Visit note: battery-driven swimming penguin for the bath, with a magnetic baby

The customer supplies bath toys to a supermarket chain that reopens the price every spring. They want a mother penguin that swims by herself and a baby that rides on her back by magnetism and lifts off. The volume is 100,000 sets a year. The aim is 4.00 euros ex works without cells, and they expect to be asked for 2 % less each year.

What they need:
- The pair, baby on back, fits a shelf tray of 145 x 55 x 80 mm and weighs no more than 150 g with cells.
- It runs on ordinary alkaline household cells at 3 V and about 1 W, for six hours a set.
- IP67, in soapy bath water up to 40 °C, switched on or off.
- The mother floats back uppermost, alone and with the baby on.
- A child of three switches her with wet hands. Nothing loose such as a key.
- Cells can be reached only with a tool, and no fastener may come loose when they are changed.
- Toy safety to EN 71-1 and IEC 62115. The customer singled out three points: no glued-on or pressed-on piece comes off at a 90 N pull, magnets stay shut in after falls from 0.85 m onto a hard floor, and the drive can't hurt a finger.
- Black body, orange beak and feet. The orange must not wear or chew off.

We would make it ourselves. We are a plastics moulder with hand assembly benches, and we buy in small metal parts. Our toolroom has no unscrewing moulds, and the customer won't pay for one.

---

## How heavy a swimmer may be

The drive must stay under water, so she has to float deep, and her weight nearly equals the water she displaces. The 150 g limit therefore sets her volume. A hull that filled the tray's 145 x 55 mm would displace about 210 cm³ and need about 200 g. I take 47 mm across and 130 mm over beak and feet, which displaces about 137 cm³.

The load cases:
- **Water:** 1 m gives 10 kPa outside. Air shut in at 20 °C and warmed to 40 °C gives 7 kPa inside.
- **Hands:** a 90 N pull, and a hard twist that I take as 1 N·m.
- **Falls:** 0.85 m, with the cells as the heaviest loose mass.
- **Heel:** a round hull resists the propeller's reaction only by low weight.

## Choices that shape the hull

| Question | Option | Result |
|---|---|---|
| Cells | two AAA, about 1 Ah | 1 / 0.33 A = 3 h, too short |
| | **two AA** | 0.33 A x 6 h = 2.0 Ah, about all that an alkaline AA gives at this current, so tests must settle it |
| Drive | 3:1 gears, larger propeller | three times the reaction: 27° heel, plus gears and a second shaft to pay for |
| | **propeller on the motor shaft** | 9° heel, no gears |
| Opening | gasketed belly door | 36 mm wide with its seal, so it lies 15 mm from the axis, where the ballast must reach 17 mm; the switch needs another sealed opening |
| | **hull parts at a ring seam** | one joint opens her and switches her |
| Joint | bayonet | could open in the same quarter turn that switches her off |
| | **coarse thread, 3 mm pitch** | still caught 4 mm from shut, 1⅓ turns |

## Keeping her back uppermost

The cells (46 g) lie 4.4 mm below the axis. A steel bar, 8 x 40 mm and 15.8 g, lies 12.95 mm below it. With the rest near the axis, the centre of gravity is (46 x 4.4 + 15.8 x 12.95) / 131 g = 3.1 mm down. The propeller's 0.6 mN·m then heels her by asin(0.6 / (0.131 x 9.81 x 3.1)) = 9°.

The 5 g baby sits 34.4 mm above the axis and raises the centre to 1.7 mm below it. That is why the baby is small, 61 mm long and 22 mm across, with 1.2 mm walls.

## Propeller and motor

A 130-size 3 V motor runs at 8,000 rpm free and stalls at 1.75 mN·m. At 4,500 rpm it gives 1.75 x (1 - 4,500/8,000) = 0.77 mN·m. Swimming needs about 0.7, of which 0.1 goes into the shaft seal. The motor's own bushes carry shaft and thrust.

The propeller is 21 mm across with 8 mm pitch. It runs between the feet with 2 mm to spare each side. Stalled, a blade tip pushes with 1.75 / 10.5 = 0.17 N.

The hub's 1.96 mm bore is pressed 9.7 mm onto the 2 mm shaft, over four knurled bands of 2.16 mm. Its plastic closes behind each band.

## A seam that seals, turns and switches

Two greased silicone O-rings of 2 mm cord sit in glands 1.6 mm deep, so they are squeezed by nearly a fifth. Their lands are stepped, 44.6 and 43.8 mm across, so the inner ring only brushes the outer land on its way in. The thread catches before the rings reach their lead-ins and draws them home.

The outer thread is on the motor retainer, where mould slides can form it. The inner thread would need an unscrewing mould. It becomes a separate ring with four short lugs, each formed from both ends, cemented into the front shell.

A tooth on the spigot meets a block in that ring and stops the twist with her back uppermost. At 1 N·m the tooth takes 54 N on about 4.5 mm², or 12 MPa, which ABS carries, as it yields at about 40 MPa.

A forked leaf in the nose bridges the two front cell contacts near the stop. About 20° away from it, one finger of the leaf has turned off its contact. No wire crosses the joint.

## Pieces

| Pieces | Material | Process and what it asks |
|---|---|---|
| Hull and baby shells, beaks | ABS | two-plate moulds drawn along the axis, 0.7° draft on ribs |
| Feet, in pairs on a strap | ABS | mould with one slide |
| Motor retainer | ABS | two slides for thread and grooves |
| Thread ring, cell holder, cover | ABS | two-plate moulds, no undercuts |
| Propeller | PP | parting follows the blades |
| Seal cap | acetal | two-plate mould |
| Contacts, switch leaf | phosphor bronze, nickel plated | stamped from 0.2 and 0.3 mm strip |
| Cell springs | spring steel, nickel plated | coiled |
| Ballast | mild steel, zinc plated | sawn bar |

ABS joins to itself with solvent cement, which suits hand benches and needs no screws through the hull. Beak and feet are moulded in orange, so there is no paint on them to wear off and no masking to pay for. Tenon and dowels locate them.

Bought parts are the motor, a 2 x 6 x 2 mm lip seal, O-rings, two waisted screws, two magnets of 8 x 5 x 2.5 mm, a 100 nF capacitor and a resettable fuse.

## Cells, magnets and wiring

The cells sit in a holder under a cover with two captive screws. The holder slides on rails into the rear half and latches there. Sprung contacts join it to the motor side, so it comes out without unplugging anything. Two short leads and the fuse are soldered behind the bulkhead. The fuse's legs are bent to lay it on the motor can.

Each magnet is bonded in a pocket that the next piece closes. The mother's lies between thread ring and shell, the baby's between its two shells.

## Putting her together and changing cells

1. Cement the feet on the rear shell, since the propeller bars their way later. Solder and stake the electrical parts on the retainer, add the motor, and cement this unit into the rear shell.
2. Slide the greased seal in from outside over a thimble that covers the knurl, then press and stake its cap.
3. Press the propeller on, with a pin through the bulkhead backing the shaft.
4. Fit the O-rings and the loaded holder, and screw on the finished front half.

To change cells, unscrew the front, whose stop, once added, must first be freed with a tool, pull the holder out with about 11 N and undo two screws. Motor and seal are cemented or staked in and can't be replaced.

## Check against the brief

| Target | Verdict |
|---|---|
| 145 x 55 x 80 mm | met: 130 x 47 x 69 mm |
| 150 g | met by estimate: about 135 g |
| 3 V, about 1 W | met: 3 V x 0.33 A = 1 W |
| Six hours | to be tested; needs 2.0 Ah |
| IP67 | missed until the head has its stop, as it is lost past a third of a turn; on and off to be tested |
| Floats back uppermost | to be tested; level and 9° heel alone; with the baby 5 to 6° nose down, 13 to 15° heel and her back awash |
| Switched by a child, nothing loose | to be tested; about 0.3 N·m, or 13 N at the rim; there is no key |
| Tool for cells, captive fasteners | met: two cross-head screws, whose 2.2 mm threads can't drop through the cover's 1.8 mm holes |
| 90 N pull | to be tested, above all the propeller |
| Baby rides by magnetism | to be tested; the magnets lie about 4 mm apart |
| Magnets after falls | to be tested; both pockets are closed |
| Finger safety | to be tested, with hair too; 0.17 N at a stalled blade tip |
| IEC 62115, propeller jammed | missed until tests have found the fuse's rating; the motor may reach about 80 °C |
| Rest of EN 71-1 and IEC 62115 | not shown; a test house has to go through both on first samples before release |
| Black body, lasting orange | met: each piece is moulded in its own colour |
| 4.00 euros | not costed, nor is the yearly 2 % cut; pieces, moulds and bench time for 100,000 sets a year have to be priced before release; direct drive, hull as switch, moulded colour and cemented thread ring serve it |

Weak spots, all of them open:
- She has only about 5 g of spare buoyancy, so heavier rechargeable cells would sink her. A marking by the cells must call for alkaline ones only; it isn't in the model yet.
- Only friction keeps a child from turning the head past a third of a turn, beyond which the rings no longer both seal. A captive stop outside both rings must end the twist just past off and let go only to a tool; its place in the thin rim and its cost have to be worked out.
- A jammed propeller draws 0.75 A, which may not trip the 1 A fuse. The motor may then reach about 80 °C, still to be measured. The fuse therefore lies on the motor can, whose heat lowers its trip current. Safety in a jam is still missed: tests have to find a rating that cuts off 0.75 A but holds 0.33 A in a 40 °C bath. The model that follows lacks this rating, the stop on the head and the marking by the cells, and she can't go on sale until it has them.

design.py (build123d, millimetres) builds the pieces and their assembly, and ends with product, the parts list, where each made piece names the folder of its shop programs. Its other words: bodies: what moves as one, the first standing still; joins: how the copies of a body hold; joints: a tree, each at 0 in the pose drawn; holds_by: the pair that keeps a setting, or hand, or load; loose: taken away before the rest moves; lifted: off the floor for this move; flexible: thin and springy; stops: copies that meet at the end of a range; followers: pushed along until they touch; cables: drawn only; order: each copy with the way it comes from, and how far; show: about six seconds of the product at work; set: formed after fitting; comes_out: pulls right out; limbs: a latch, tab or flap that bends as part of its piece; yearly: how many are made in a year; spec: the ratings, loads, sizes and flows of such a product; lead: screwed in along its way; drives: what moves each axis; balances: it walks, flies, swims or balances. Part 1 of 2:

FILE: design.py
"""Swimming penguin bath toy: a battery-driven mother, and a baby that rides on her by magnetism."""

import functools
import math

from build123d import *

# The mother's pieces have their origin on her axis at the seam, the baby's on its own; X runs from beak to tail.

DRAFT = 0.7  # degrees, on bores, ribs and bosses
SLOPE = math.tan(math.radians(DRAFT))
CEMENT = 0.05  # bond line
RIB = 1.1  # at the root

# Hulls: (x, radius) from the nose to the seam, and from the seam to the tail
HULL_R, HULL_DRAFT = 23.5, 1
NOSE, TAIL = -59.5, 42
FRONT = ((NOSE, 0), (-57, 7.5), (-52, 13.3), (-45, 18), (-35, 21.35), (-20, 23), (0, HULL_R))
REAR = ((0, HULL_R), (15, 22.2), (30, 18.6), (TAIL, 13.6))
WALL, FRONT_WALL, BABY_WALL = 1.8, 1.5, 1.2
NOSE_PAD = 1  # the wall is thicker behind a beak
SEAM_EDGE, SEAM_GAP = 0.2, 0.2  # the rims stay apart, so that the stop sets the twist
TAIL_EDGE = 1.2
BABY = 0.47  # the baby's feet are the mother's at this scale
BABY_R = 11.1
BABY_NOSE, BABY_TAIL = -26.6, 21
BABY_FRONT = ((BABY_NOSE, 0), (-25.4, 3.6), (-23, 6.3), (-19.7, 8.5), (-15, 10), (-8, 10.8), (0, BABY_R))
BABY_REAR = ((0, BABY_R), (7, 10.6), (14, 9.2), (BABY_TAIL, 6.4))
BABY_SEAM_EDGE = 0.2
BABY_LIP_R, BABY_LIP, BABY_LIP_T, BABY_KEY = 10.2, 2, 0.9, 2  # stepped lip at the baby's seam, and the key that clocks it
BABY_AT, BABY_RISE, BABY_PITCH = -11.3, 34.4, 2  # its seam from the mother's, and how far it leans nose down

# Beaks, from the nose: rows of (x, half width, top, corner height, bottom, how far the flanks are pinched in)
BEAK = ((7.2, 11.8, 7.8, -0.9, -8.5, 1), (4.9, 11.5, 7.5, -0.9, -8.2, 1), (2.9, 10.3, 7, -0.9, -7.8, 1), (1, 8.2, 6.1, -0.8, -7, 1), (-1.1, 6.1, 4.5, -0.6, -5.5, 0.9),
        (-3.4, 4.4, 3, -0.3, -3.8, 0.6), (-5.4, 2.9, 2.1, 0, -2.2, 0.3), (-6.4, 1.6, 1.4, 0.1, -1.1, 0.1), (-6.7, 0.5, 0.6, 0.2, -0.2, 0))
BABY_BEAK = ((3.5, 5, 3.7, -0.4, -3.9, 0.8), (1.8, 4.9, 3.6, -0.4, -3.8, 0.8), (0.7, 4.4, 3.3, -0.4, -3.5, 0.8), (-0.4, 3.4, 2.5, -0.3, -2.8, 0.7),
             (-1.5, 2.4, 1.6, -0.2, -1.9, 0.5), (-2.5, 1.5, 1.1, 0, -1.1, 0.3), (-3, 0.8, 0.7, 0, -0.6, 0.1), (-3.2, 0.3, 0.3, 0, -0.2, 0))
BEAK_FLANK = ((0.25, 0.91), (0.5, 0.6), (0.7, 0.35), (0.91, 0.24), (1, 0), (0.92, -0.25), (0.66, -0.6), (0.3, -0.9))  # shares of width and height
MOUTH_Z, MOUTH_W, MOUTH_TILT = -1.1, 0.5, 6
MOUTH_FLOOR = ((2.2, 9.5), (-0.8, 5.5), (-4.4, 3), (-5.9, 0))  # (x, y), from one end of the groove to the tip
NOSTRIL, BABY_NOSTRIL = (-2.4, 3.7, 1.9, 1), (-1, 1.6, 1.5, 0.5)  # a ball's centre and radius
BEAK_SEAT = ((0, 6.5), (1.6, 6.1), (3.2, 4.6), (4.7, 2.8), (6.6, 1.6), (9.6, 1.1), (11, 0.1), (11.3, -1.3), (10.4, -2.6), (8, -4.3), (4.8, -6), (2.1, -7.1), (0, -7.4))  # (y, z) on the head
BABY_BEAK_SEAT = ((0, 3.3), (0.8, 3.1), (1.7, 2.5), (2.5, 1.6), (3.4, 0.8), (4.2, 0.5), (4.7, -0.4), (4.4, -1.1), (3.5, -2), (2.3, -2.8), (0.9, -3.4), (0, -3.5))
BEAK_SUNK = 0.9  # in its socket
TENON = (7, 2.4, 2.6)  # width, height and length on the nose
BABY_TENON = (2.4, 1.1, 1)

# Feet, from the tail: (x, z, corner radius) of the upper half
FOOT = ((0, 6.7, 0), (5, 7.5, 12), (17.2, 12, 1.4), (17.7, 4.5, 3), (23.2, 0, 2))
FOOT_FACES = (12.5, 14.9, 0.3, 0.7)  # y of the inner and outer face, and how far each falls away at the outer toes
BABY_FOOT_FACES = (5, 6.7, 0.15, 0.4)
FOOT_EDGE, BABY_FOOT_EDGE = 0.6, 0.45
FOOT_RIBS, FOOT_RIB_PITCH, FOOT_RIB_H, FOOT_RIB_R = 7, 1.7, 0.08, 1
LEG_L, LEG_FLARE = 13, 0.6  # the legs that blend from the flanks into the feet
THIGH = ((33, -5.3), (28, -4.5), (22, -3.2), (17.5, -1.6), (14.2, 0.6), (12.2, 3.2), (11, 6.2))  # (x, z) of the crease round each thigh
CREASE_R, CREASE_DEPTH = 0.7, 0.2
ANKLE, ANKLE_L = 1.3, 8  # the inner face thickens towards the strap
YOKE, BABY_YOKE = 2, 1.2  # the strap that joins two feet
FOOT_BOND = 0.1  # the cement under the strap takes up the gate's mark
DOWEL_D, DOWEL_Y, BABY_DOWEL_D, BABY_DOWEL_Y = 2, 8.5, 1.6, 2.6

# Motor: 130 can, 3 V, with a long shaft whose knurl is cut into bands, so that the hub is barbed on
MOTOR_D, MOTOR_FLATS, MOTOR_L, MOTOR_CAP = 20.1, 15.1, 25, 5
MOTOR_BOSS_D, MOTOR_BOSS_H = 6.1, 1.6
SHAFT_D, SHAFT_L = 2, 18.5
KNURL_D, KNURL_L, KNURL_TEETH, KNURL_BANDS, KNURL_PITCH = 2.16, 1, 10, 4, 2
TAB_L, TAB_W, TAB_T, TAB_Z = 3, 2, 0.4, 6.6
MOTOR_FACE = TAIL - WALL
MOTOR_BACK = MOTOR_FACE - MOTOR_L
MOTOR_PLAY = 0.05
MOTOR_RIB_X, MOTOR_RIB_Z = 28, 3.5

# Shaft seal and its cap in the tail boss
GLAND_D, GLAND_END = 8.8, 48
SEAL_D, SEAL_L, SEAL_X, SEAL_LIP_D, SEAL_SQUEEZE = 6, 2, 43, 1.8, 0.3
SHAFT_HOLE = 2.4
CAP_L, CAP_BORE, CAP_PRESS = 2.4, SHAFT_HOLE, 0.08
STAKES, STAKE_W, STAKE_LAP = 3, 1.4, 0.6

# Propeller, from the front of its hub
PROP_X, PROP_ANGLE = GLAND_END + 1, -60
PROP_D, PROP_PITCH, BLADES = 21, 8, 2  # left-handed
HUB_D, HUB_L = 7, 13.8
PROP_BORE, PROP_BORE_L = 1.96, 11  # pressed on the shaft's knurl
BLADE_X, BLADE_W, BLADE_H, BLADE_T = 9.8, 14.5, 8.4, 1.1

# Body joint: a 40.5 x 3 thread behind two soft O-rings, 40 x 2 and 39 x 2, each stretched 3 to 4 % and squeezed 18 %
# The bore is stepped: the inner ring only brushes the outer ring's land. The thread catches 4 from shut, and both rings
# meet their lead-ins 2.5 from shut, so that the thread draws them in. Greased, they take about 0.3 N m to turn.
RING_CORD, GLAND, GROOVE_W = 2, 1.6, 2.5
RINGS = ((-2.6, 22.28), (-6, 21.9))  # (x, radius of its land in the front shell)
MOUTH_R, LEAD_IN, LAND_START, LAND_DRAFT = 22.85, 0.9, 1.5, 1  # a land starts so far behind its ring
SPIGOT_PLAY = 0.2
SPIGOT_R, SPIGOT_IN, SPIGOT_END = RINGS[0][1] - SPIGOT_PLAY, 18.4, -16
LANDS_END = RINGS[1][0] - GROOVE_W / 2 - 0.9
THREAD_R, THREAD_DEPTH, THREAD_PITCH, THREAD_CREST, THREAD_FLANK = 20.25, 0.8, 3, 0.8, 30
THREAD_X = -11.1  # the middle of the nut's turn, under the belly
THREAD_START, START_RAMP = -45, 25  # degrees: where the ridge begins at its full width, and how steeply it rises
THREAD_PLAY, BACKLASH, FLANK_PLAY = 0.2, 0.25, 0.03
NUT_BACK, NUT_FRONT = -8.5, -18.9
NUT_SEAT_R, NUT_LEDGE = 21.7, 0.6  # a step below the lands, so that no cement touches them
LUG_ARC, LUG_ANGLES = 50, (135, 225, 315, 405)
STOP_H, STOP_L, STOP_ARC, STOP_X = 2.7, 8, 17, SPIGOT_END - 0.3  # a tooth on the spigot meets a block in the thread ring on 5 mm2
SWEPT_R = 17.5  # all that turns with the front shell stays outside this radius
OFF, OPEN = 90, 720  # degrees of twist from on

# Magnets: 8 x 5 x 2.5 blocks, bonded in closed pockets
MAGNET_L, MAGNET_W, MAGNET_H, MAGNET_PLAY = 8, 5, 2.5, 0.05
POCKET_WALL, TROUGH_ARC, TROUGH_R = 1.2, 13, 20.8
MAGNET_X, MAGNET_Z = STOP_X - POCKET_WALL - MAGNET_PLAY - MAGNET_L / 2, 19.9
BABY_MAGNET_X, BABY_MAGNET_Z = -10, -7.3

# Motor retainer
SKIRT_L, SKIRT_IN, KEY_X = 5, 20.9, 3
CUP_R = 19.6
BULKHEAD_X, BULKHEAD = 12, 1.5
BULKHEAD_BACK = BULKHEAD_X + BULKHEAD
GUIDE_T, GUIDE_H, GUIDE_PLAY, FLARE, FLARE_L = 2.2, 3, 0.1, 1.1, 3.5
BAFFLE_Y, BAFFLE_Z, BAFFLE_T = -6.6, 5.6, 1.6  # the rib that a holder butts on if it is back to front or upside down
WINDOW_W, WINDOW_LOW, WINDOW_HIGH = 6.4, -9.8, 4.8
STUD_D, STUD_Z, STUD_HEAD_D, STUD_HEAD_H = 1.5, (7.1, 11.5), 2.6, 0.7
LATCH_W, LATCH_T, LATCH_Z, LATCH_TIP, BARB_H, BARB_PLAY, BARB_ANGLE = 8, 1.7, 10.2, -7.6, 1.2, 0.1, 50

# Cell holder for two AA cells (IEC LR6: to 14.5 across, 49.2 to 50.5 long, pip to 5.5 across and 1 high or more)
CELL_D, CELL_L = 14.3, 50.3
CELL_Y, CELL_Z, BAY_R = 7.4, -4.4, 7.4
HOLDER_L, HOLDER_WALL, END_WALL = 57, 1.1, 1.4
HOLDER_Y, HOLDER_R = CELL_Y + BAY_R + HOLDER_WALL, SWEPT_R - 0.4
HOLDER_X = BULKHEAD_X - HOLDER_L / 2
HOLDER_FRONT = BULKHEAD_X - HOLDER_L
HOLDER_TAPER = ((HOLDER_FRONT, 15.5), (HOLDER_FRONT + 3, 17.1))  # (x, radius) of the cone that clears the nose
RIM_Z, ROOF = CELL_Z + 2, CELL_Z + BAY_R  # where the cover meets the holder, and its underside
RAIL_X, RAIL_END, RAIL_POINT = SPIGOT_END + 0.5, BULKHEAD_X - 0.5, 2
RAIL_T = 1.8  # at the front end; the rails taper as their guides do
POLE_GUARD, MARK_L, MARK_W, MARK_DEPTH, MARK_AT = 0.6, 4, 0.9, 0.2, 9  # ribs that only a plus pip passes; polarity marks
# Captive screws: the thread is run through the cover's smaller hole, and the neck then slides in it further than the thread is long
SCREW_D, SCREW_L, SCREW_NECK_D, SCREW_NECK_L, SCREW_PITCH = 2.2, 12, 1.5, 7, 1
SCREW_PILOT, SCREW_HOLE, SCREW_CLEAR, BOSS_D = 1.8, 1.8, 2.4, 4.4
SCREWS = ((HOLDER_FRONT + 2.3, 2.15), (BULKHEAD_X - 2.3, -2.15))  # beside the minus ends
TOOTH_X, TOOTH_L = -4, 1.6
TAB_R, TAB_THICK, TAB_NOTCH = 12.8, 1.4, 5.2  # the cover's front tab: a grip, and the switch leaf's track
BALLAST_D, BALLAST_L, BALLAST_X, BALLAST_Z = 8, 40, -12.6, -12.95  # it trims her level and back uppermost
KEEL_SLOT, KEEL_END, KEEL_PLAY = 6, 2, 0.6

# Contacts of phosphor bronze strip
STRIP, BEND_R = 0.2, 0.6
CLIP_W, CLIP_TOP, CLIP_LOW, CLIP_GRIP = 5.8, ROOF - 0.3, -9.3, END_WALL + 0.04
LANCE_W, LANCE_L, LANCE_RISE, LANCE_PLAY = 1.5, 2, 13, 0.2  # a barb in each pad, so that the clips stay when the cells are taken out
LANCE_ROOT = RIM_Z - LANCE_PLAY - LANCE_L
CATCH_W, CATCH_DEPTH = LANCE_W + 0.6, 0.5  # the groove in the end wall, under whose end the barb springs
TIP_L, TIP_ANGLE = 1.6, 30
FINGER_W, FINGER_TOP, FINGER_Z, TAG_L, STUD_HOLE = 4, 14.6, -5, 3, 1.6
CLIP_FREE, FINGER_FREE = 2, 6.5  # degrees further than they sit: a clip pinches its wall, and a motor finger is pressed back by 1.1
# A coil spring at each minus end presses the shortest cell with 3.4 N and the longest with 6.5 N
SPRING_D, SPRING_WIRE, SPRING_COILS, SPRING_FREE = 5.6, 0.5, 2, 6
PLUS_AT = CLIP_GRIP + STRIP  # from the holder's end
SPRING_L = HOLDER_L - CELL_L - 2 * PLUS_AT
# The switch is a forked leaf in the nose. Its dimples bridge the holder's two front pads within 18 degrees of the stop, and are
# turned off them beyond. Each is pressed back by 1 with 1.2 N, and by 1.7 at most, when the holder falls on the nose's ribs.
LEAF_T, LEAF_W, LEAF_TOP, LEAF_ROOT, LEAF_TIP = 0.3, 4, 11.2, 6, -9
LEAF_ANGLE, LEAF_FREE = 4, 4.4
LEAF_SLOT, LEAF_SLOT_R, LEAF_CORNER = 6.6, 0.5, 0.8  # where the fork's slot ends, its radius, and the chamfers on the tips
DIMPLE_D, DIMPLE_H, DIMPLE_AT = 1, 0.7, 13  # from the root
LEAF_STUDS = ((6, 9), (-6, 9))
LEAF_X = HOLDER_FRONT - STRIP - DIMPLE_H - LEAF_T - (DIMPLE_AT + DIMPLE_D / 2) * math.sin(math.radians(LEAF_ANGLE)) + 0.03
BUFFER_Y, BUFFER_GAP = 4.2, 0.7  # the nose's ribs
WIRE_D, LEAD_D = 0.5, 0.9
CAPACITOR_D, CAPACITOR_T, CAPACITOR_Y, CAPACITOR_X = 5, 2.2, 13.5, MOTOR_BACK - 0.35
FUSE_D, FUSE_T, FUSE_X, FUSE_PITCH, FUSE_STUB = 7, 2.4, 23.5, 5, 18.5
FUSE_Z = FINGER_TOP - STRIP / 2 - WIRE_D / 2  # the ends of its legs, under the motor contact's tag
FUSE_SEAT = MOTOR_D / 2 + MOTOR_PLAY + FUSE_T / 2  # its disc lies on the motor can, whose heat lowers its trip current

UP = (Align.CENTER, Align.CENTER, Align.MIN)
DOWN = (Align.CENTER, Align.CENTER, Align.MAX)


def across(x):
    """The plane across the axis at x; its own x and y are Y and Z."""
    return Plane.YZ.offset(x)


def turned(*points):
    """A solid of revolution about X through points (x, radius)."""
    with BuildPart() as solid:
        with BuildSketch():
            Polygon(*points, align=None)
        revolve(axis=Axis.X)
    return solid.part


def rib(x0, x1, y, z, width, height, turn=0):
    """A block along X that tapers from its root at x0 to x1."""
    with BuildPart() as solid:
        with BuildSketch(across(x0)):
            with Locations((y, z)):
                Rectangle(width, height, rotation=turn)
        extrude(amount=x1 - x0, taper=DRAFT)
    return solid.part


@functools.cache
def hull(profile, inset=0, pad=0):
    """Half a hull as one solid. With an inset it is the room inside, which runs 1 past the seam; pad thickens the nose."""
    nose = profile[0][1] == 0
    if nose:
        line = Edge.make_spline([Vector(p) for p in profile], [Vector(0, 1), Vector(1, math.tan(math.radians(HULL_DRAFT)))], scale=False)
    else:
        line = Edge.make_spline([Vector(p) for p in profile])
    if inset:
        steps = [k / 14 for k in range(15)]
        line = Edge.make_spline([line @ t + (line % t).cross(Vector(0, 0, inset + pad * (line % t).Y ** 3)) for t in steps], [line % 0, line % 1], scale=False)
    seam, end = (line @ 1, line @ 0) if nose else (line @ 0, line @ 1)
    past = [Vector(1 if nose else -1, seam.Y + SLOPE)] if inset else []
    rim = [seam, *past, Vector((past or [seam])[0].X, 0), Vector(end.X, 0), *([] if nose else [end])]
    with BuildPart() as solid:
        with BuildSketch() as section:
            with BuildLine():
                add(line)
                Polyline(rim)
            make_face()
            if inset and not nose:
                split(bisect_by=across(profile[-1][0] - inset), keep=Keep.BOTTOM)
                fillet(section.vertices().group_by(Axis.X)[-1].sort_by(Axis.Y)[-1], inset / 2)
        revolve(axis=Axis.X)
    return solid.part


def rim_at(solid, x):
    """The outer circle of a hull at x."""
    return solid.edges().filter_by(GeomType.CIRCLE).filter_by_position(Axis.X, x - 0.01, x + 0.01).sort_by(SortBy.RADIUS)[-1]


def tenon(nose, size, play=0):
    """The tenon on a nose; with play, the socket for it."""
    width, height, length = size
    return rib(nose + WALL - 0.2, nose - length - 2 * play, 0, 0, width + 2 * play, height + 2 * play)


def legs(tail, k, faces):
    """The two pads on a tail that carry the feet's section forward into the flanks."""
    inner, outer, _, fall = faces
    with BuildPart() as pair:
        for x, grow in ((tail, 0), (tail - LEG_L * k, LEG_FLARE * k)):
            with BuildSketch(across(x)) as pad:
                high, edge = FOOT[0][1] * k + grow, outer + grow - fall * (FOOT[0][1] / FOOT[2][1]) ** 2
                with BuildLine():
                    ThreePointArc((edge, high), (outer + grow, 0), (edge, -high))
                    Polyline((edge, -high), (inner * 0.7, -high), (inner * 0.7, high), (edge, high))
                make_face()
                fillet(pad.vertices().group_by(Axis.X)[-1], 1.6 * k)
        loft()
        mirror(about=Plane.XZ)
    return pair.part


def creases(profile, k):
    """The fine grooves round both thighs; they run out at their ends."""
    points = []
    for n, (x, z) in enumerate(THIGH):
        at, normal = max(hull(profile).find_intersection_points(Axis((x * profile[-1][0] / TAIL, 0, z * k), (0, 1, 0))), key=lambda hit: hit[0].Y)
        points.append(at + normal * k * (CREASE_R + (0.1 if n in (0, len(THIGH) - 1) else -CREASE_DEPTH)))
    with BuildPart() as pair:
        with BuildLine() as path:
            Spline(points)
        with BuildSketch(Plane(path.line @ 0, z_dir=path.line % 0)):
            Circle(CREASE_R * k)
        sweep(path=path.line)
        mirror(about=Plane.XZ)
    return pair.part


def studs(x, places, thick, staked):
    """Studs that stand aft from x through a strip, as moulded or heat-staked over it."""
    with BuildPart() as solid:
        with BuildSketch(across(x)):
            with Locations(*places):
                Circle(STUD_D / 2)
        extrude(amount=thick + (0 if staked else STUD_HEAD_H * (STUD_HEAD_D / STUD_D) ** 2))
        if staked:
            with BuildSketch(across(x + thick)):
                with Locations(*places):
                    Circle(STUD_HEAD_D / 2)
            extrude(amount=STUD_HEAD_H)
    return solid.part


def magnet_seat(x, z, mouth):
    """The room of a magnet, drawn out to the shell's mouth."""
    with BuildPart() as room:
        with BuildSketch(across(x - MAGNET_L / 2 - MAGNET_PLAY)):
            with Locations((0, z)):
                Rectangle(MAGNET_W + 2 * MAGNET_PLAY, MAGNET_H + 2 * MAGNET_PLAY)
        extrude(amount=mouth - x + MAGNET_L / 2, taper=-DRAFT)
    return room.part


def thread(root_r, crest_r, crest_w, x, start, arc):
    """A right-hand ridge about X that begins at x, start degrees from +Y, and runs through arc degrees."""
    sunk = root_r + math.copysign(0.2, root_r - crest_r)
    root_w = crest_w + 2 * abs(sunk - crest_r) * math.tan(math.radians(THREAD_FLANK))
    with BuildPart() as ridge:
        with BuildLine() as path:
            Helix(THREAD_PITCH, THREAD_PITCH * arc / 360, crest_r)
        with BuildSketch(Plane.XZ):
            Polygon((sunk, -root_w / 2), (crest_r, -crest_w / 2), (crest_r, crest_w / 2), (sunk, root_w / 2), align=None)
        sweep(path=path.line, is_frenet=True)
    return across(x) * Rot(0, 0, start) * ridge.part


def lug_x(angle):
    """Where the nut's thread lies along X at that angle."""
    return THREAD_X + THREAD_PITCH * (angle - 270) / 360


def sector(angle, *points):
    """One lug's share of a ring through points (x, radius)."""
    with BuildPart() as solid:
        with BuildSketch(Plane.XY.rotated((angle - LUG_ARC / 2, 0, 0))):
            Polygon(*points, align=None)
        revolve(axis=Axis.X, revolution_arc=LUG_ARC)
    return solid.part


def nut_seat(x):
    """The radius of the thread ring's seat."""
    return NUT_SEAT_R + (x - NUT_BACK) * SLOPE


def front_bore():
    """The thread ring's seat and the two O-rings' lands, each with its lead-in."""
    points = [(NUT_FRONT, 0), (NUT_FRONT, nut_seat(NUT_FRONT)), (NUT_BACK - 0.4, nut_seat(NUT_BACK - 0.4))]
    end, slope = NUT_BACK, math.tan(math.radians(LAND_DRAFT))
    for x, r in RINGS[::-1]:
        points += [(end, r + (end - x) * slope), (x + LAND_START, r + LAND_START * slope)]
        end = x + LAND_START + LEAD_IN
    return turned(*points, (end, MOUTH_R), (1, MOUTH_R), (1, 0))


def make_front_shell(staked=True):
    stop, ledge = MAGNET_X - MAGNET_L / 2 - MAGNET_PLAY, nut_seat(NUT_FRONT) - NUT_LEDGE
    with BuildPart() as pocket:  # two ribs dovetail the magnet's trough in, and a third shuts its front end
        root, wide = NUT_FRONT - 24, RIB + 0.5
        for side in (1, -1):
            beside = (wide / 2 + CEMENT) + (root - NUT_FRONT) * SLOPE
            add(rib(root, NUT_FRONT - 0.1, -side * beside, SWEPT_R + 3, wide, 6), rotation=(side * TROUGH_ARC, 0, 0))
        add(rib(root, stop, 0, SWEPT_R + 3, wide, 6))
        add(hull(FRONT, FRONT_WALL / 2), mode=Mode.INTERSECT)
    with BuildPart() as nose:  # the switch leaf's seat, and two ribs that stop the holder in a fall
        for side in (1, -1):
            add(rib(NOSE, HOLDER_FRONT - STRIP - BUFFER_GAP, side * BUFFER_Y, LEAF_ROOT - HULL_R / 2, RIB + 0.3, HULL_R))
            add(rib(NOSE, LEAF_X, side * BUFFER_Y, LEAF_ROOT, RIB + 0.3, 2))
        add(rib(NOSE, LEAF_X, 0, LEAF_ROOT + RIB / 2 + 0.1, 2 * HULL_R, RIB + 0.3))
        for y, z in LEAF_STUDS:
            add(rib(NOSE, LEAF_X, y, z - 0.7, STUD_D + 0.7, STUD_HEAD_D + 1.2))
        add(hull(FRONT, FRONT_WALL - 0.2), mode=Mode.INTERSECT)
    with BuildPart() as shell:
        add(hull(FRONT))
        split(bisect_by=across(-SEAM_GAP), keep=Keep.BOTTOM)
        fillet(shell.faces().sort_by(Axis.X)[-1].edges(), SEAM_EDGE)
        add(beak_outline(NOSE, BEAK_SEAT, CEMENT) - socket_floor(FRONT), mode=Mode.SUBTRACT)
        add(hull(FRONT, FRONT_WALL, NOSE_PAD) & turned((NOSE, 0), (NOSE, ledge + (NOSE - NUT_FRONT) * SLOPE), (NUT_FRONT, ledge), (NUT_FRONT, 0)), mode=Mode.SUBTRACT)
        add(front_bore(), mode=Mode.SUBTRACT)
        add(magnet_seat(MAGNET_X, MAGNET_Z, NUT_FRONT + 1), mode=Mode.SUBTRACT)
        add(pocket)
        add(nose)
        add(studs(LEAF_X, LEAF_STUDS, LEAF_T, staked))
        add(tenon(NOSE, TENON))
    return shell.part


def make_rear_shell(staked=True):
    flat, crown = MOTOR_FLATS / 2 + MOTOR_PLAY, MOTOR_D / 2 + MOTOR_PLAY
    with BuildPart() as ribs:  # they key the motor by its flats
        for side in (1, -1):
            add(rib(MOTOR_FACE + 0.5, MOTOR_RIB_X, 0, side * (crown + 5), RIB + 0.2, 10))
            for z in (MOTOR_RIB_Z, -MOTOR_RIB_Z):
                add(rib(MOTOR_FACE + 0.5, MOTOR_RIB_X, side * (flat + 6), z, 12, RIB + 0.2))
        add(turned((MOTOR_RIB_X - 1, 0), (MOTOR_RIB_X - 1, crown + 2), (MOTOR_RIB_X + 4, flat), (MOTOR_RIB_X + 4, 0)), mode=Mode.SUBTRACT)
        add(rib(BULKHEAD_BACK + 2, KEY_X + 0.1, 0, -SKIRT_IN - 1, RIB + 0.3, 2.3))  # clocks the retainer
        add(hull(REAR, WALL / 2), mode=Mode.INTERSECT)
    with BuildPart() as shell:
        add(hull(REAR))
        fillet(rim_at(shell, 0), SEAM_EDGE)
        fillet(rim_at(shell, TAIL), TAIL_EDGE)
        add(creases(REAR, 1), mode=Mode.SUBTRACT)
        add(legs(TAIL, 1, FOOT_FACES))
        add(hull(REAR, WALL), mode=Mode.SUBTRACT)
        seat = SPIGOT_R + CEMENT  # for the retainer's skirt
        add(turned((0, 0), (0, seat + 0.3), (0.3, seat), (SKIRT_L, seat - SKIRT_L * SLOPE), (SKIRT_L, 0)), mode=Mode.SUBTRACT)
        add(ribs)
        add(turned((TAIL, 0), (TAIL, GLAND_D / 2), (GLAND_END - 0.3, GLAND_D / 2 - 0.1), (GLAND_END, GLAND_D / 2 - 0.4), (GLAND_END, 0)))
        for side in (1, -1):
            add(Pos(0, side * DOWEL_Y) * dowel(TAIL, DOWEL_D, YOKE))
        pilot, floor = MOTOR_BOSS_D / 2 + MOTOR_PLAY, MOTOR_FACE + MOTOR_BOSS_H + 0.1  # motor pilot, shaft hole and seal pocket
        add(turned((MOTOR_FACE, 0), (MOTOR_FACE, pilot + 0.3), (MOTOR_FACE + 0.3, pilot), (floor, pilot), (floor, SHAFT_HOLE / 2), (SEAL_X, SHAFT_HOLE / 2),
                   (SEAL_X, SEAL_D / 2), (GLAND_END - 0.3, SEAL_D / 2), (GLAND_END, SEAL_D / 2 + 0.3), (GLAND_END, 0)), mode=Mode.SUBTRACT)
        if staked:  # the boss's rim is pushed in over the seal cap
            cap_end = SEAL_X + SEAL_L + CAP_L
            for x, r, wide, mode in ((cap_end, SEAL_D / 2, 2 * STAKE_LAP, Mode.ADD), (GLAND_END - 0.4, GLAND_D / 2, 2 * STAKE_LAP + 0.4, Mode.SUBTRACT)):
                with BuildSketch(across(x)):
                    with PolarLocations(r, STAKES, 90):
                        Rectangle(wide, STAKE_W)
                extrude(amount=GLAND_END - x, mode=mode)
    return shell.part


def dowel(x, d, length):
    return turned((x, 0), (x, d / 2), (x + length - 0.3, d / 2), (x + length, d / 2 - 0.3), (x + length, 0))


@functools.cache
def beak_body(nose, rows, nostril, mouth):
    """A beak's outer shape, which runs on into the head."""
    with BuildPart() as body:
        for x, half, top, mid, bottom, pinch in rows:
            side = []
            for u, v in BEAK_FLANK:
                full = pinch + (1 - pinch) / math.hypot(u, v)
                side.append((half * u * full, mid + v * full * (top - mid if v > 0 else mid - bottom)))
            ring = [(0, bottom), *side[::-1], (0, top), *((-y, z) for y, z in side)]
            with BuildSketch(across(nose + x)):
                with BuildLine():
                    add(Edge.make_spline([Vector(p) for p in ring], periodic=True, parameters=list(range(len(ring) + 1))))
                make_face()
        loft()
        x, y, z, r = nostril
        with Locations([Plane((nose + x, side * y, z), (-1, side, 1), (1, 0, 1)) for side in (1, -1)]):
            Sphere(r, mode=Mode.SUBTRACT)
        if mouth:
            floor = [*MOUTH_FLOOR, *((x, -y) for x, y in MOUTH_FLOOR[-2::-1])]
            with BuildSketch(Location((nose, 0, MOUTH_Z), (0, MOUTH_TILT, 0))):
                with BuildLine():
                    Spline(floor)
                    Polyline(floor[-1], (-10, floor[-1][1]), (-10, floor[0][1]), floor[0])
                make_face()
            extrude(amount=MOUTH_W / 2, both=True, mode=Mode.SUBTRACT)
    return body.part


def beak_outline(nose, seat, play=0):
    """The line in which a beak meets the head, drawn out along X."""
    wide, high = max(y for y, _ in seat), seat[0][1]
    half = [(y * (1 + play / wide), z * (1 + play / high)) for y, z in seat]
    with BuildPart() as prism:
        with BuildSketch(across(nose)):
            with BuildLine():
                Spline(*half, *((-y, z) for y, z in half[-2:0:-1]), periodic=True)
            make_face()
        extrude(amount=wide, both=True)
    return prism.part


def socket_floor(profile):
    """The head's surface, sunk for the beak."""
    return Pos(BEAK_SUNK, 0, 0) * hull(profile)


def beak(profile, rows, seat, nostril, mouth, tenon_size):
    with BuildPart() as solid:
        add(beak_body(profile[0][0], rows, nostril, mouth))
        add(beak_outline(profile[0][0], seat), mode=Mode.INTERSECT)
        add(socket_floor(profile), mode=Mode.SUBTRACT)
        add(tenon(profile[0][0], tenon_size, CEMENT), mode=Mode.SUBTRACT)
    return solid.part


def make_beak():
    return beak(FRONT, BEAK, BEAK_SEAT, NOSTRIL, True, TENON)


def foot_outline(tail, k):
    """One foot seen from the side; it starts 2 inside the tail."""
    upper = [(tail - 2, FOOT[0][1] * k - 0.3, 0), *((tail + x * k, z * k, r * k) for x, z, r in FOOT[1:])]
    corners = upper + [(x, -z, r) for x, z, r in upper[-2::-1]]
    with BuildSketch(Plane.XZ) as outline:
        Polygon(*((x, z) for x, z, _ in corners[::-1]), align=None)
        for x, z, r in corners:
            if r:
                fillet(outline.vertices().sort_by_distance((x, z))[0], r)
    return outline.sketch


def foot_face(faces, k, z):
    """Where a foot's outer face lies at height z."""
    return faces[1] - faces[3] * (z / (FOOT[2][1] * k)) ** 2


def foot(tail, k, faces, edge):
    """The foot on +Y: a lens in section, with round edges."""
    inner, outer, hollow, fall = faces
    toe = FOOT[2][1] * k
    with BuildPart() as solid:
        with BuildSketch(across(tail - 3)):
            with BuildLine():
                ThreePointArc((outer - fall, toe), (outer, 0), (outer - fall, -toe))
                Line((outer - fall, -toe), (inner + hollow, -toe))
                ThreePointArc((inner + hollow, -toe), (inner, 0), (inner + hollow, toe))
                Line((inner + hollow, toe), (outer - fall, toe))
            make_face()
        extrude(amount=FOOT[-1][0] * k + 4)
        extrude(foot_outline(tail, k), amount=outer + 1, both=True, mode=Mode.INTERSECT)
        sides = solid.faces().sort_by(SortBy.AREA)[-2:]
        fillet([e for f in sides for e in f.edges() if e.center().X > tail - 1], edge)
        split(bisect_by=across(tail))
    return solid.part


def yoke(tail, k, faces, edge, thick, dowel_d, dowel_y):
    """Two feet on the strap that is cemented to the tail."""
    high = FOOT[0][1] * k - edge
    with BuildPart() as feet:
        add(foot(tail, k, faces, edge))
        mirror(about=Plane.XZ)
        with BuildSketch(Plane.XZ):
            Polygon((tail, -high), (tail + thick - 0.2 * k, -high), (tail + thick, 0), (tail + thick - 0.2 * k, high), (tail, high), align=None)
        extrude(amount=faces[0] + edge + 0.2, both=True)
        with BuildSketch():
            root, sunk = faces[0] - ANKLE * k, faces[0] + edge
            Polygon((tail + thick / 2, root), (tail + thick, root), (tail + thick + ANKLE_L * k, faces[0] + 0.1), (tail + thick + ANKLE_L * k, sunk), (tail + thick / 2, sunk), align=None)
            mirror(about=Plane.XZ)
        extrude(amount=high - 0.1, both=True, taper=DRAFT)
        with BuildSketch(across(tail)):
            with GridLocations(2 * dowel_y, 0, 2, 1):
                Circle(dowel_d / 2 + CEMENT)
        extrude(amount=thick, mode=Mode.SUBTRACT)
    return feet.part


def make_feet():
    with BuildPart() as ribs:  # fine ribs along the webs
        for n in range(FOOT_RIBS):
            z = (n - FOOT_RIBS // 2) * FOOT_RIB_PITCH
            start, end = TAIL + 2 + abs(z) / 2, TAIL + FOOT[3][0] + 2 - abs(z) * 0.7
            with Locations((0, foot_face(FOOT_FACES, 1, z) + FOOT_RIB_H - FOOT_RIB_R, z)):
                add(turned((start, 0), (start + 1.5, FOOT_RIB_R), (end - 1.5, FOOT_RIB_R), (end, 0)))
        mirror(about=Plane.XZ)
    with BuildPart() as feet:
        add(yoke(TAIL, 1, FOOT_FACES, FOOT_EDGE, YOKE, DOWEL_D, DOWEL_Y))
        add(ribs)
        bore = GLAND_D / 2 + CEMENT  # pilots on the tail boss
        add(turned((TAIL, 0), (TAIL, bore + 0.3), (TAIL + 0.3, bore), (TAIL + YOKE, bore), (TAIL + YOKE, 0)), mode=Mode.SUBTRACT)
    return feet.part


def blade_planes():
    """Each section of a blade: its plane, twisted to the pitch, and its chord."""
    middle = (PROP_D - BLADE_H) / 2 - 0.2
    for angle in (-65, -40, -15, 10, 35, 55, 70, 80):
        r = middle + BLADE_H / 2 * math.sin(math.radians(angle))
        lean = math.atan2(PROP_PITCH, 2 * math.pi * max(r, HUB_D / 2))
        yield Plane((BLADE_X, 0, r), (math.sin(lean), math.cos(lean), 0), (0, 0, 1)), BLADE_W * math.cos(math.radians(angle))


def make_propeller():
    with BuildPart() as blade:
        for plane, chord in blade_planes():
            with BuildSketch(plane):
                SlotOverall(chord, BLADE_T)
        loft()
    with BuildPart() as propeller:
        add(turned((0, 0), (0, HUB_D / 2 - 0.2), (BLADE_X, HUB_D / 2), (HUB_L, HUB_D / 2 - 0.1), (HUB_L, 0)))
        fillet(rim_at(propeller, HUB_L), HUB_D / 3)
        for n in range(BLADES):
            add(blade.part, rotation=(n * 360 / BLADES, 0, 0))
        add(turned((0, 0), (0, PROP_BORE / 2 + 0.4), (0.5, PROP_BORE / 2), (PROP_BORE_L, PROP_BORE / 2), (PROP_BORE_L, 0)), mode=Mode.SUBTRACT)
    return propeller.part


def make_seal_cap():
    r, bore = (SEAL_D + CAP_PRESS) / 2, CAP_BORE / 2
    with BuildPart() as cap:
        add(turned((0, bore + 0.2), (0, r - 0.3), (0.3, r), (CAP_L, r), (CAP_L, bore), (0.2, bore)))
    return cap.part


def wedge(x0, x1, arc, inner, outer, taper=0):
    """A piece of a ring under the back, arc degrees to each side."""
    with BuildPart() as solid:
        with BuildSketch(across(x0)):
            reach = HULL_R * math.tan(math.radians(arc))
            Polygon((0, 0), (reach, HULL_R), (-reach, HULL_R), align=None)
            Circle(outer, mode=Mode.INTERSECT)
            Circle(inner, mode=Mode.SUBTRACT)
        extrude(amount=x1 - x0, taper=taper)
    return solid.part


def make_thread_ring():  # the front shell's thread is a ring of its own, as there is no unscrewing core
    bore, crest = THREAD_R + THREAD_PLAY, THREAD_R - THREAD_DEPTH + THREAD_PLAY
    crest_w = THREAD_PITCH - THREAD_CREST - BACKLASH - 2 * (THREAD_R - crest) * math.tan(math.radians(THREAD_FLANK))
    front, back = (nut_seat(x) - CEMENT for x in (NUT_FRONT, NUT_BACK))
    with BuildPart() as ring:
        add(turned((NUT_FRONT, bore - 0.05), (NUT_FRONT, front - 0.15), (NUT_FRONT + 0.3, front), (NUT_BACK, back), (NUT_BACK, bore + 0.05)))
        for angle in LUG_ANGLES:  # one turn of thread in four lugs, each drawn from both ends
            add(sector(angle, (NUT_FRONT, crest), (NUT_FRONT, bore + 0.13), (lug_x(angle), bore + 0.05), (lug_x(angle), crest)), mode=Mode.SUBTRACT)
            add(thread(bore, crest, crest_w, lug_x(angle - LUG_ARC / 2), angle - LUG_ARC / 2, LUG_ARC))
        add(wedge(NUT_FRONT, STOP_X, STOP_ARC, SWEPT_R, bore + 0.3))  # the stop block, which is the pocket's rear wall too
        add(wedge(NUT_FRONT, MAGNET_X - MAGNET_L / 2, TROUGH_ARC, SWEPT_R, TROUGH_R, DRAFT))  # the magnet's trough, cemented to the shell all along
        with BuildSketch(across(STOP_X - POCKET_WALL)):
            with Locations((0, MAGNET_Z - MAGNET_H / 2 - MAGNET_PLAY)):
                Rectangle(MAGNET_W + 2 * MAGNET_PLAY, 2 * MAGNET_H, align=(Align.CENTER, Align.MIN))
        extrude(amount=-MAGNET_L - 1, taper=-DRAFT, mode=Mode.SUBTRACT)
    return ring.part


def latch_outline():
    """The retainer's latch for the holder's cover, in X and Z: an arm with a barb that leads in at 30 degrees."""
    top, barb, heel = LATCH_Z + LATCH_T, LATCH_Z - BARB_H, TOOTH_X + 0.4
    edge = heel - BARB_H / math.tan(math.radians(BARB_ANGLE))
    return ((LATCH_TIP, top), (LATCH_TIP, LATCH_Z + 0.3), (edge - 0.4, barb), (edge, barb), (heel, LATCH_Z),
            (BULKHEAD_X + 0.5, LATCH_Z + 0.2), (BULKHEAD_X + 0.5, top + 0.3))


def latch_window(x):
    """The window through the bulkhead by which the mould reaches the barb, from x on."""
    with BuildPart() as window:
        with BuildSketch(across(x)):
            with Locations((0, LATCH_Z + 0.2)):
                Rectangle(LATCH_W + 1, BARB_H + 1, align=(Align.CENTER, Align.MAX))
        extrude(amount=BULKHEAD_BACK - x)
    return window.part


def spigot_bore(x):
    """The retainer's inner radius."""
    return SPIGOT_IN - (x - SPIGOT_END) * SLOPE


def rail_faces(x):
    """The heights of a rail's upper and lower face."""
    return RIM_Z - (x - RAIL_X) * SLOPE, RIM_Z - RAIL_T + (x - RAIL_X) * SLOPE


def rail_outline():
    """A rail in X and Z, its lower side first; it is pointed at the end that goes in."""
    shoulder = RAIL_END - RAIL_POINT
    (high, low), (upper, lower) = rail_faces(RAIL_X), rail_faces(shoulder)
    return (RAIL_X + 0.05, low), (shoulder, lower), (RAIL_END, lower + 0.3), (RAIL_END, upper - 0.3), (shoulder, upper), (RAIL_X, high)


def make_motor_retainer(staked=True):  # with the rear shell's spigot
    root, foot = THREAD_R - THREAD_DEPTH, BULKHEAD_X + 0.5
    with BuildPart() as ridge:
        start = lug_x(THREAD_START) - THREAD_PITCH / 2 + BACKLASH / 2 - FLANK_PLAY
        for turn in range(3):
            add(thread(root, THREAD_R, THREAD_CREST, start + turn * THREAD_PITCH, THREAD_START, 360))
        add(turned((SPIGOT_END, 0), (SPIGOT_END, HULL_R), (LANDS_END + 0.2, HULL_R), (LANDS_END + 0.2, 0)), mode=Mode.INTERSECT)
        with BuildSketch(Location(across(SPIGOT_END - 1)) * Rot(0, 0, THREAD_START)):  # the blunt start
            Polygon((root - 0.3, -0.1), (root + 1.2, -0.1), (root + 1.2, 1.5 / math.tan(math.radians(START_RAMP))), align=None)
        extrude(amount=start + THREAD_PITCH / 2 - SPIGOT_END + 1, mode=Mode.SUBTRACT)
    with BuildPart() as guides:  # a rib over and under each rail, flared at the mouth
        for side in (1, -1):
            for face, way in zip(rail_faces(foot), (1, -1)):
                add(rib(foot, SPIGOT_END, side * (HOLDER_Y + GUIDE_PLAY + GUIDE_H / 2), face + way * (GUIDE_PLAY + GUIDE_T / 2), GUIDE_H, GUIDE_T))
        with BuildSketch(Plane.XZ):
            (high, low), throat = rail_faces(SPIGOT_END), SPIGOT_END + FLARE_L
            Polygon((SPIGOT_END, low - GUIDE_PLAY - FLARE), (throat, low), (throat, high), (SPIGOT_END, high + GUIDE_PLAY + FLARE), align=None)
        extrude(amount=HULL_R, both=True, mode=Mode.SUBTRACT)
        add(rib(foot, SPIGOT_END, BAFFLE_Y, BAFFLE_Z + 7, BAFFLE_T, 14))
        add(turned((SPIGOT_END, 0), (SPIGOT_END, SPIGOT_IN + 0.4), (foot, SPIGOT_IN + 0.4), (foot, 0)), mode=Mode.INTERSECT)
    with BuildPart() as stop:  # it ends the twist with the back uppermost; its ramp passes under the block a turn earlier
        tip, under = SPIGOT_END - STOP_H, SWEPT_R - 0.2
        with BuildSketch():
            Polygon((foot, (foot - tip) * SLOPE), (tip, 0), (tip, -STOP_L / 3), (SPIGOT_END, -STOP_L), (foot, -STOP_L), align=None)
        extrude(amount=HULL_R)
        with BuildSketch(Plane.XZ):
            Polygon((tip, 0), (foot, 0), (foot, under - (foot - tip) * SLOPE), (tip, under), align=None)
        extrude(amount=HULL_R, both=True, mode=Mode.SUBTRACT)
        add(turned((tip, 0), (tip, root - 0.05), (SPIGOT_END, root - 0.02), (SPIGOT_END, SPIGOT_IN + 0.4), (foot, SPIGOT_IN + 0.4), (foot, 0)), mode=Mode.INTERSECT)
    with BuildPart() as retainer:
        inside, land = spigot_bore(BULKHEAD_X), RINGS[1][1] - SPIGOT_PLAY
        grooves = [p for x, r in RINGS[::-1] for p in ((x - GROOVE_W / 2, land), (x - GROOVE_W / 2, r - GLAND), (x + GROOVE_W / 2, r - GLAND), (x + GROOVE_W / 2, r - SPIGOT_PLAY))]
        add(turned((BULKHEAD_X, 0), (BULKHEAD_X, inside - 0.3), (BULKHEAD_X - 0.3, inside), (SPIGOT_END + 0.3, SPIGOT_IN), (SPIGOT_END, SPIGOT_IN + 0.2), (SPIGOT_END, root),
                   (LANDS_END, root), (LANDS_END, land - 0.3), (LANDS_END + 0.3, land), *grooves, (0, SPIGOT_R),
                   (SKIRT_L - 0.3, SPIGOT_R - SKIRT_L * SLOPE), (SKIRT_L, SPIGOT_R - 0.3), (SKIRT_L, SKIRT_IN + 0.1), (0.5, SKIRT_IN), (0.5, CUP_R),
                   (BULKHEAD_BACK - 0.8, CUP_R - 0.2), (BULKHEAD_BACK, CUP_R - 1), (BULKHEAD_BACK, 0)))
        add(ridge)
        add(guides)
        add(stop.part, rotation=(STOP_ARC, 0, 0))
        add(rib(SKIRT_L + 0.5, KEY_X, 0, -SKIRT_IN - 1, RIB + 0.2, 3), mode=Mode.SUBTRACT)
        pilot = MOTOR_BOSS_D / 2 + MOTOR_PLAY  # the collar that bears on the motor's end cap
        add(turned((BULKHEAD_BACK, pilot), (BULKHEAD_BACK, pilot + 1.3), (MOTOR_BACK, pilot + 1.2), (MOTOR_BACK, pilot + 0.3), (MOTOR_BACK - 0.3, pilot)))
        with BuildSketch(across(BULKHEAD_X)):
            with GridLocations(2 * CELL_Y, 0, 2, 1), Locations((0, (WINDOW_LOW + WINDOW_HIGH) / 2)):
                RectangleRounded(WINDOW_W, WINDOW_HIGH - WINDOW_LOW, 0.4)
            with GridLocations(0, 2 * TAB_Z, 1, 2):
                RectangleRounded(TAB_W + 1, TAB_T + 1, 0.4)
            Circle(SHAFT_HOLE / 2)  # for the pin that backs the shaft while the propeller is pressed on
        extrude(amount=BULKHEAD, mode=Mode.SUBTRACT)
        add(latch_window(BULKHEAD_X), mode=Mode.SUBTRACT)
        with BuildPart():  # the latch
            with BuildSketch(Plane.XZ):
                Polygon(*latch_outline(), align=None)
            extrude(amount=LATCH_W, both=True)
            add(rib(foot, LATCH_TIP, 0, LATCH_Z, LATCH_W, 6), mode=Mode.INTERSECT)
        add(studs(BULKHEAD_BACK, [(side * CELL_Y, z) for side in (1, -1) for z in STUD_Z], STRIP, staked))
    return retainer.part


def holder_cone(inset):
    """What the holder may fill of the nose."""
    (x0, r0), (x1, r1) = HOLDER_TAPER
    rise = (r1 - r0) / (x1 - x0)
    less = inset * math.hypot(1, rise)
    return turned((x0 - 1, 0), (x0 - 1, r0 - rise - less), (x1 + 2, r1 + 2 * rise - less), (BULKHEAD_X + 1, r1 + 2 * rise - less), (BULKHEAD_X + 1, 0))


def drafted(length, width, x, up, down):
    """A block that tapers up and down from the holder's rim."""
    with BuildPart() as block:
        for amount in (up, -down):
            with BuildSketch(Plane.XY.offset(RIM_Z)):
                with Locations((x, 0)):
                    Rectangle(length, width)
            extrude(amount=amount, taper=DRAFT)
    return block.part


def tray(inset):
    """The holder below its rim; with an inset, the room for the cells."""
    r = BAY_R + HOLDER_WALL - inset
    with BuildPart() as solid:
        with BuildSketch(across(HOLDER_FRONT - 1)):
            with Locations((0, CELL_Z)):
                SlotCenterToCenter(2 * CELL_Y, 2 * r)
                Rectangle(2 * (CELL_Y + r), 2 * r, align=(Align.CENTER, Align.MIN))
        extrude(amount=HOLDER_L + 2)
        add(drafted(HOLDER_L - 2 * inset * END_WALL / HOLDER_WALL, 2 * (CELL_Y + r), HOLDER_X, 1, 12), mode=Mode.INTERSECT)
        add(holder_cone(inset), mode=Mode.INTERSECT)
        split(bisect_by=Plane.XY.offset(RIM_Z), keep=Keep.BOTTOM)
    return solid.part


def keel(grow, high, ends=0):
    """The trough of the ballast, grown by so much at its sides and ends, up to high over the ballast's axis."""
    r = BALLAST_D / 2 + grow
    with BuildPart() as solid:
        with BuildSketch(across(HOLDER_FRONT)):
            with BuildLine():
                ThreePointArc((-r, BALLAST_Z), (0, BALLAST_Z - r), (r, BALLAST_Z))
                Polyline((r, BALLAST_Z), (r + 2 * high * SLOPE, BALLAST_Z + high), (-r - 2 * high * SLOPE, BALLAST_Z + high), (-r, BALLAST_Z))
            make_face()
        extrude(amount=HOLDER_L)
        add(drafted(BALLAST_L + KEEL_PLAY + 2 * ends, 4 * r, BALLAST_X, 1, HULL_R), mode=Mode.INTERSECT)
    return solid.part


def keel_slot():
    """The keel is open below, so that the ballast lies lowest."""
    return drafted(BALLAST_L + KEEL_PLAY, KEEL_SLOT, BALLAST_X, 1, HOLDER_R + RIM_Z)


def arch(inset):
    """The cover's outer shape above the rim; with an inset, the room under it."""
    r = ROOF - RIM_Z
    with BuildPart() as solid:
        with BuildSketch(across(HOLDER_FRONT - 1)):
            with Locations((0, RIM_Z)):
                SlotCenterToCenter(2 * (CELL_Y + BAY_R - r), 2 * (r + HOLDER_WALL - inset))
        extrude(amount=HOLDER_L + 2)
        add(Pos(0, 0, RIM_Z) * holder_cone(inset + 0.15), mode=Mode.INTERSECT)
        split(bisect_by=Plane.XY.offset(RIM_Z))
    return solid.part

def make_cell_holder():
    ends = (HOLDER_FRONT + END_WALL / 2, BULKHEAD_X - END_WALL / 2)
    floor = CELL_Z - BAY_R
    with BuildPart() as walls:  # the end walls rise into the cover, and are notched for the contacts
        for x in ends:
            add(drafted(END_WALL, 2 * HULL_R, x, ROOF - RIM_Z, 1))
        add(arch(HOLDER_WALL + 0.1), mode=Mode.INTERSECT)
        for side in (1, -1):
            with BuildSketch(Plane.XZ.offset(side * CELL_Y)):
                with Locations([(x, CLIP_TOP) for x in ends]):
                    Rectangle(2 * END_WALL, 1.2)
                    Trapezoid(END_WALL + 0.4, 0.6, 45, align=(Align.CENTER, Align.MAX), mode=Mode.SUBTRACT)
            extrude(amount=CLIP_W / 2 + 0.1, both=True, mode=Mode.SUBTRACT)
    with BuildPart() as bosses:
        with BuildSketch(Plane.XY.offset(ROOF)):
            with Locations(*SCREWS):
                Circle(BOSS_D / 2)
        extrude(amount=floor - HOLDER_WALL / 2 - ROOF, taper=-DRAFT)
        add(drafted(HOLDER_L - END_WALL, 2 * HULL_R, HOLDER_X, HULL_R, HULL_R), mode=Mode.INTERSECT)
    with BuildPart() as guards:  # a cell that lies the wrong way round rests on these, clear of the plus contact
        reach = PLUS_AT + POLE_GUARD - END_WALL / 2
        with BuildSketch(Plane.XY.offset(RIM_Z)):
            for side in (1, -1):
                with Locations((HOLDER_X + side * (HOLDER_L - END_WALL - reach) / 2, side * CELL_Y)), GridLocations(0, CLIP_W + RIB + 0.4, 1, 2):
                    Rectangle(reach, RIB)
        extrude(amount=floor - HOLDER_WALL - RIM_Z, taper=-DRAFT)
        add(tray(HOLDER_WALL / 2), mode=Mode.INTERSECT)
    with BuildPart() as marks:  # plus and minus, sunk in the floor of each bay
        with BuildSketch(Plane.XY.offset(CELL_Z)):
            with Locations((HOLDER_X, 0)):
                with GridLocations(HOLDER_L - 2 * MARK_AT, 2 * CELL_Y, 2, 2):
                    Rectangle(MARK_W, MARK_L)
                with Locations([(side * (HOLDER_L / 2 - MARK_AT), side * CELL_Y) for side in (1, -1)]):
                    Rectangle(MARK_L, MARK_W)
        extrude(amount=-HULL_R)
        add(tray(HOLDER_WALL - MARK_DEPTH), mode=Mode.INTERSECT)
    with BuildPart() as rails:
        with BuildSketch(Plane.XZ):
            Polygon(*rail_outline(), align=None)
        extrude(amount=HULL_R, both=True)
        add(turned((RAIL_X, 0), *((x, spigot_bore(x) - GUIDE_PLAY) for x in (RAIL_X, RAIL_END - RAIL_POINT)),
                   (RAIL_END, spigot_bore(RAIL_END) - 0.9), (RAIL_END, 0)), mode=Mode.INTERSECT)
    with BuildPart() as holder:
        add(keel(HOLDER_WALL, 0.5, KEEL_END) & turned((HOLDER_FRONT, 0), (HOLDER_FRONT, HOLDER_R), (BULKHEAD_X, HOLDER_R), (BULKHEAD_X, 0)))
        add(tray(0))
        add(rails)
        add(tray(HOLDER_WALL), mode=Mode.SUBTRACT)
        add(marks, mode=Mode.SUBTRACT)
        add(keel(CEMENT, 2), mode=Mode.SUBTRACT)
        add(keel_slot(), mode=Mode.SUBTRACT)
        add(walls)
        add(bosses)
        add(guards)
        with BuildSketch(Plane.XY.offset(RIM_Z)):  # grooves for the contacts' barbs
            with Locations((HOLDER_X, 0)), GridLocations(HOLDER_L, 2 * CELL_Y, 2, 2):
                Rectangle(2 * CATCH_DEPTH, CATCH_W)
        extrude(amount=-HOLDER_R, taper=-DRAFT, mode=Mode.SUBTRACT)
        relief, deep = SCREW_NECK_L - HOLDER_WALL - 0.3, ROOF - floor
        with Locations([(x, y, ROOF) for x, y in SCREWS]):
            Cone(SCREW_CLEAR / 2, SCREW_CLEAR / 2 + relief * SLOPE, relief, align=DOWN, mode=Mode.SUBTRACT)
        with Locations([(x, y, ROOF - relief) for x, y in SCREWS]):
            Cone(SCREW_PILOT / 2 - (deep - relief) * SLOPE, SCREW_PILOT / 2 + 0.02, deep - relief, align=DOWN, mode=Mode.SUBTRACT)
            Cone(SCREW_PILOT / 2 - 0.1, SCREW_CLEAR / 2, 0.4, align=DOWN, mode=Mode.SUBTRACT)
    return holder.part


def make_cell_cover():
    low = ROOF + HOLDER_WALL / 2
    with BuildPart() as tab:  # flush with the holder's front, and notched for the screw
        add(turned((HOLDER_FRONT, 0), (HOLDER_FRONT, TAB_R), (HOLDER_FRONT + 2, TAB_R), (HOLDER_FRONT + 2, 0)))
        add(drafted(TAB_THICK, 2 * HULL_R, HOLDER_FRONT + TAB_THICK / 2, HULL_R, 1), mode=Mode.INTERSECT)
        with BuildSketch(across(HOLDER_FRONT - 1)):
            with Locations((SCREWS[0][1], low)):
                Trapezoid(TAB_NOTCH + 2 * TAB_R * SLOPE, TAB_R, 90 - DRAFT, rotation=180, align=(Align.CENTER, Align.MAX))
            with Locations((0, RIM_Z + 2)):
                Rectangle(2 * HULL_R, HULL_R, align=(Align.CENTER, Align.MAX))
        extrude(amount=4, mode=Mode.SUBTRACT)
    with BuildPart() as cover:
        add(arch(0))
        add(drafted(HOLDER_L, 2 * HULL_R, HOLDER_X, HULL_R, 1), mode=Mode.INTERSECT)
        add(tab)
        add(arch(HOLDER_WALL), mode=Mode.SUBTRACT)
        with BuildPart() as tooth:  # the latch holds it
            with BuildSketch(Plane.XY.offset(low)):
                with Locations((TOOTH_X + TOOTH_L / 2, 0)):
                    Rectangle(TOOTH_L + 0.16, LATCH_W + 1)
            extrude(amount=LATCH_Z - BARB_PLAY - low, taper=DRAFT)
            chamfer(tooth.edges().group_by(Axis.Z)[-1].filter_by(Axis.Y), 0.3)
        with Locations([(x, y, ROOF) for x, y in SCREWS]):
            Cylinder(SCREW_HOLE / 2, HOLDER_WALL, align=UP, mode=Mode.SUBTRACT)
    return cover.part


def make_ballast():
    with BuildPart() as rod:
        Cylinder(BALLAST_D / 2, BALLAST_L, rotation=(0, 90, 0))
    return rod.part


def strip(plane, line, thick=STRIP):
    """The edge of a bent strip, from the corners of its middle line."""
    with BuildSketch(plane) as edge:
        with BuildLine():
            FilletPolyline(line, radius=(BEND_R / STRIP + 0.5) * thick)
        trace(line_width=thick)
    return edge.sketch


def nose_of(knee, crest, way):
    """The last two corners of a spring finger whose round nose just reaches crest, on the side that way points to."""
    corner = Vector(crest)
    for _ in range(5):
        lean = math.atan2(abs(corner.X - knee[0]), knee[1] - corner.Y)
        half = (lean + math.radians(TIP_ANGLE)) / 2
        to_centre = (BEND_R + STRIP / 2) / math.cos(half)
        corner = Vector(crest[0] + way * (to_centre * math.cos(half - lean) - BEND_R - STRIP), crest[1])
    tip = corner + Vector(-way * math.sin(math.radians(TIP_ANGLE)), -math.cos(math.radians(TIP_ANGLE))) * TIP_L
    return (corner.X, corner.Y), (tip.X, tip.Y)


def clip_line():
    """A cell contact in X and Z, from the outside of the holder's front wall: pad, saddle over the wall, and the plate that faces the cell."""
    out, inner, top = -STRIP / 2, CLIP_GRIP + STRIP / 2, CLIP_TOP + STRIP / 2
    return ((out, CLIP_LOW), (out, top), (inner, top), (inner, CLIP_LOW))


def leaf_line():
    """The switch leaf in X and Z, from its seat: base and fingers."""
    return ((LEAF_T / 2, LEAF_TOP), (LEAF_T / 2, LEAF_ROOT), (LEAF_T / 2 + (LEAF_ROOT - LEAF_TIP) * math.tan(math.radians(LEAF_ANGLE)), LEAF_TIP))


def finger_line():
    """A motor contact in X and Z, from the back of the bulkhead: solder tag, base, spring finger."""
    base, knee = STRIP / 2, WINDOW_HIGH - 0.3
    return ((TAG_L, FINGER_TOP), (base, FINGER_TOP), (base, knee), *nose_of((base, knee), (STRIP - BULKHEAD, FINGER_Z), -1))


def make_cell_contact():  # sprung over an end wall, barbed to it, and pressed flat on it by the cell
    root, rise = (-STRIP / 2, LANCE_ROOT), math.radians(LANCE_RISE)
    barb = ((-STRIP / 2, CLIP_LOW), root, (root[0] + LANCE_L * math.sin(rise), LANCE_ROOT + LANCE_L * math.cos(rise)))
    with BuildPart() as contact:
        extrude(strip(Plane.XZ, clip_line()), amount=CLIP_W / 2, both=True)
        with Locations((root[0], 0, LANCE_ROOT)):
            Box(STRIP, LANCE_W, LANCE_L, align=UP, mode=Mode.SUBTRACT)
        extrude(strip(Plane.XZ, barb), amount=LANCE_W / 2, both=True)
    return contact.part


def make_cell_spring():
    with BuildPart() as spring:
        with BuildSketch():
            Circle(SPRING_D / 2)
            Circle(SPRING_D / 2 - SPRING_WIRE, mode=Mode.SUBTRACT)
        extrude(amount=SPRING_L)
    return spring.part


def make_switch_leaf():
    fingers = Location((LEAF_T / 2, 0, LEAF_ROOT), (0, 90 - LEAF_ANGLE, 0))
    with BuildPart() as leaf:
        extrude(strip(Plane.XZ, leaf_line(), LEAF_T), amount=CELL_Y + LEAF_W / 2, both=True)
        with BuildSketch(across(-1)):
            with Locations((0, LEAF_SLOT)):
                RectangleRounded(2 * CELL_Y - LEAF_W, HULL_R, LEAF_SLOT_R, align=(Align.CENTER, Align.MAX))
            with Locations((0, LEAF_TIP)), GridLocations(2 * CELL_Y, 0, 2, 1), GridLocations(LEAF_W, 0, 2, 1):
                RegularPolygon(LEAF_CORNER, 4)
            with Locations(*LEAF_STUDS):
                Circle(STUD_HOLE / 2)
        extrude(amount=4, mode=Mode.SUBTRACT)
        for face, mode in ((LEAF_T / 2, Mode.ADD), (-LEAF_T / 2, Mode.SUBTRACT)):  # the dimples
            with Locations([fingers * Pos(DIMPLE_AT, side * CELL_Y, face) for side in (1, -1)]):
                Cone(DIMPLE_D / 2 + DIMPLE_H, DIMPLE_D / 2, DIMPLE_H, align=UP, mode=mode)
    return leaf.part


def make_motor_contact():
    with BuildPart() as contact:
        extrude(strip(Plane.XZ, finger_line()), amount=FINGER_W / 2, both=True)
        with BuildSketch(across(0)):
            with Locations([(0, z) for z in STUD_Z]):
                Circle(STUD_HOLE / 2)
        extrude(amount=STRIP, mode=Mode.SUBTRACT)
    return contact.part
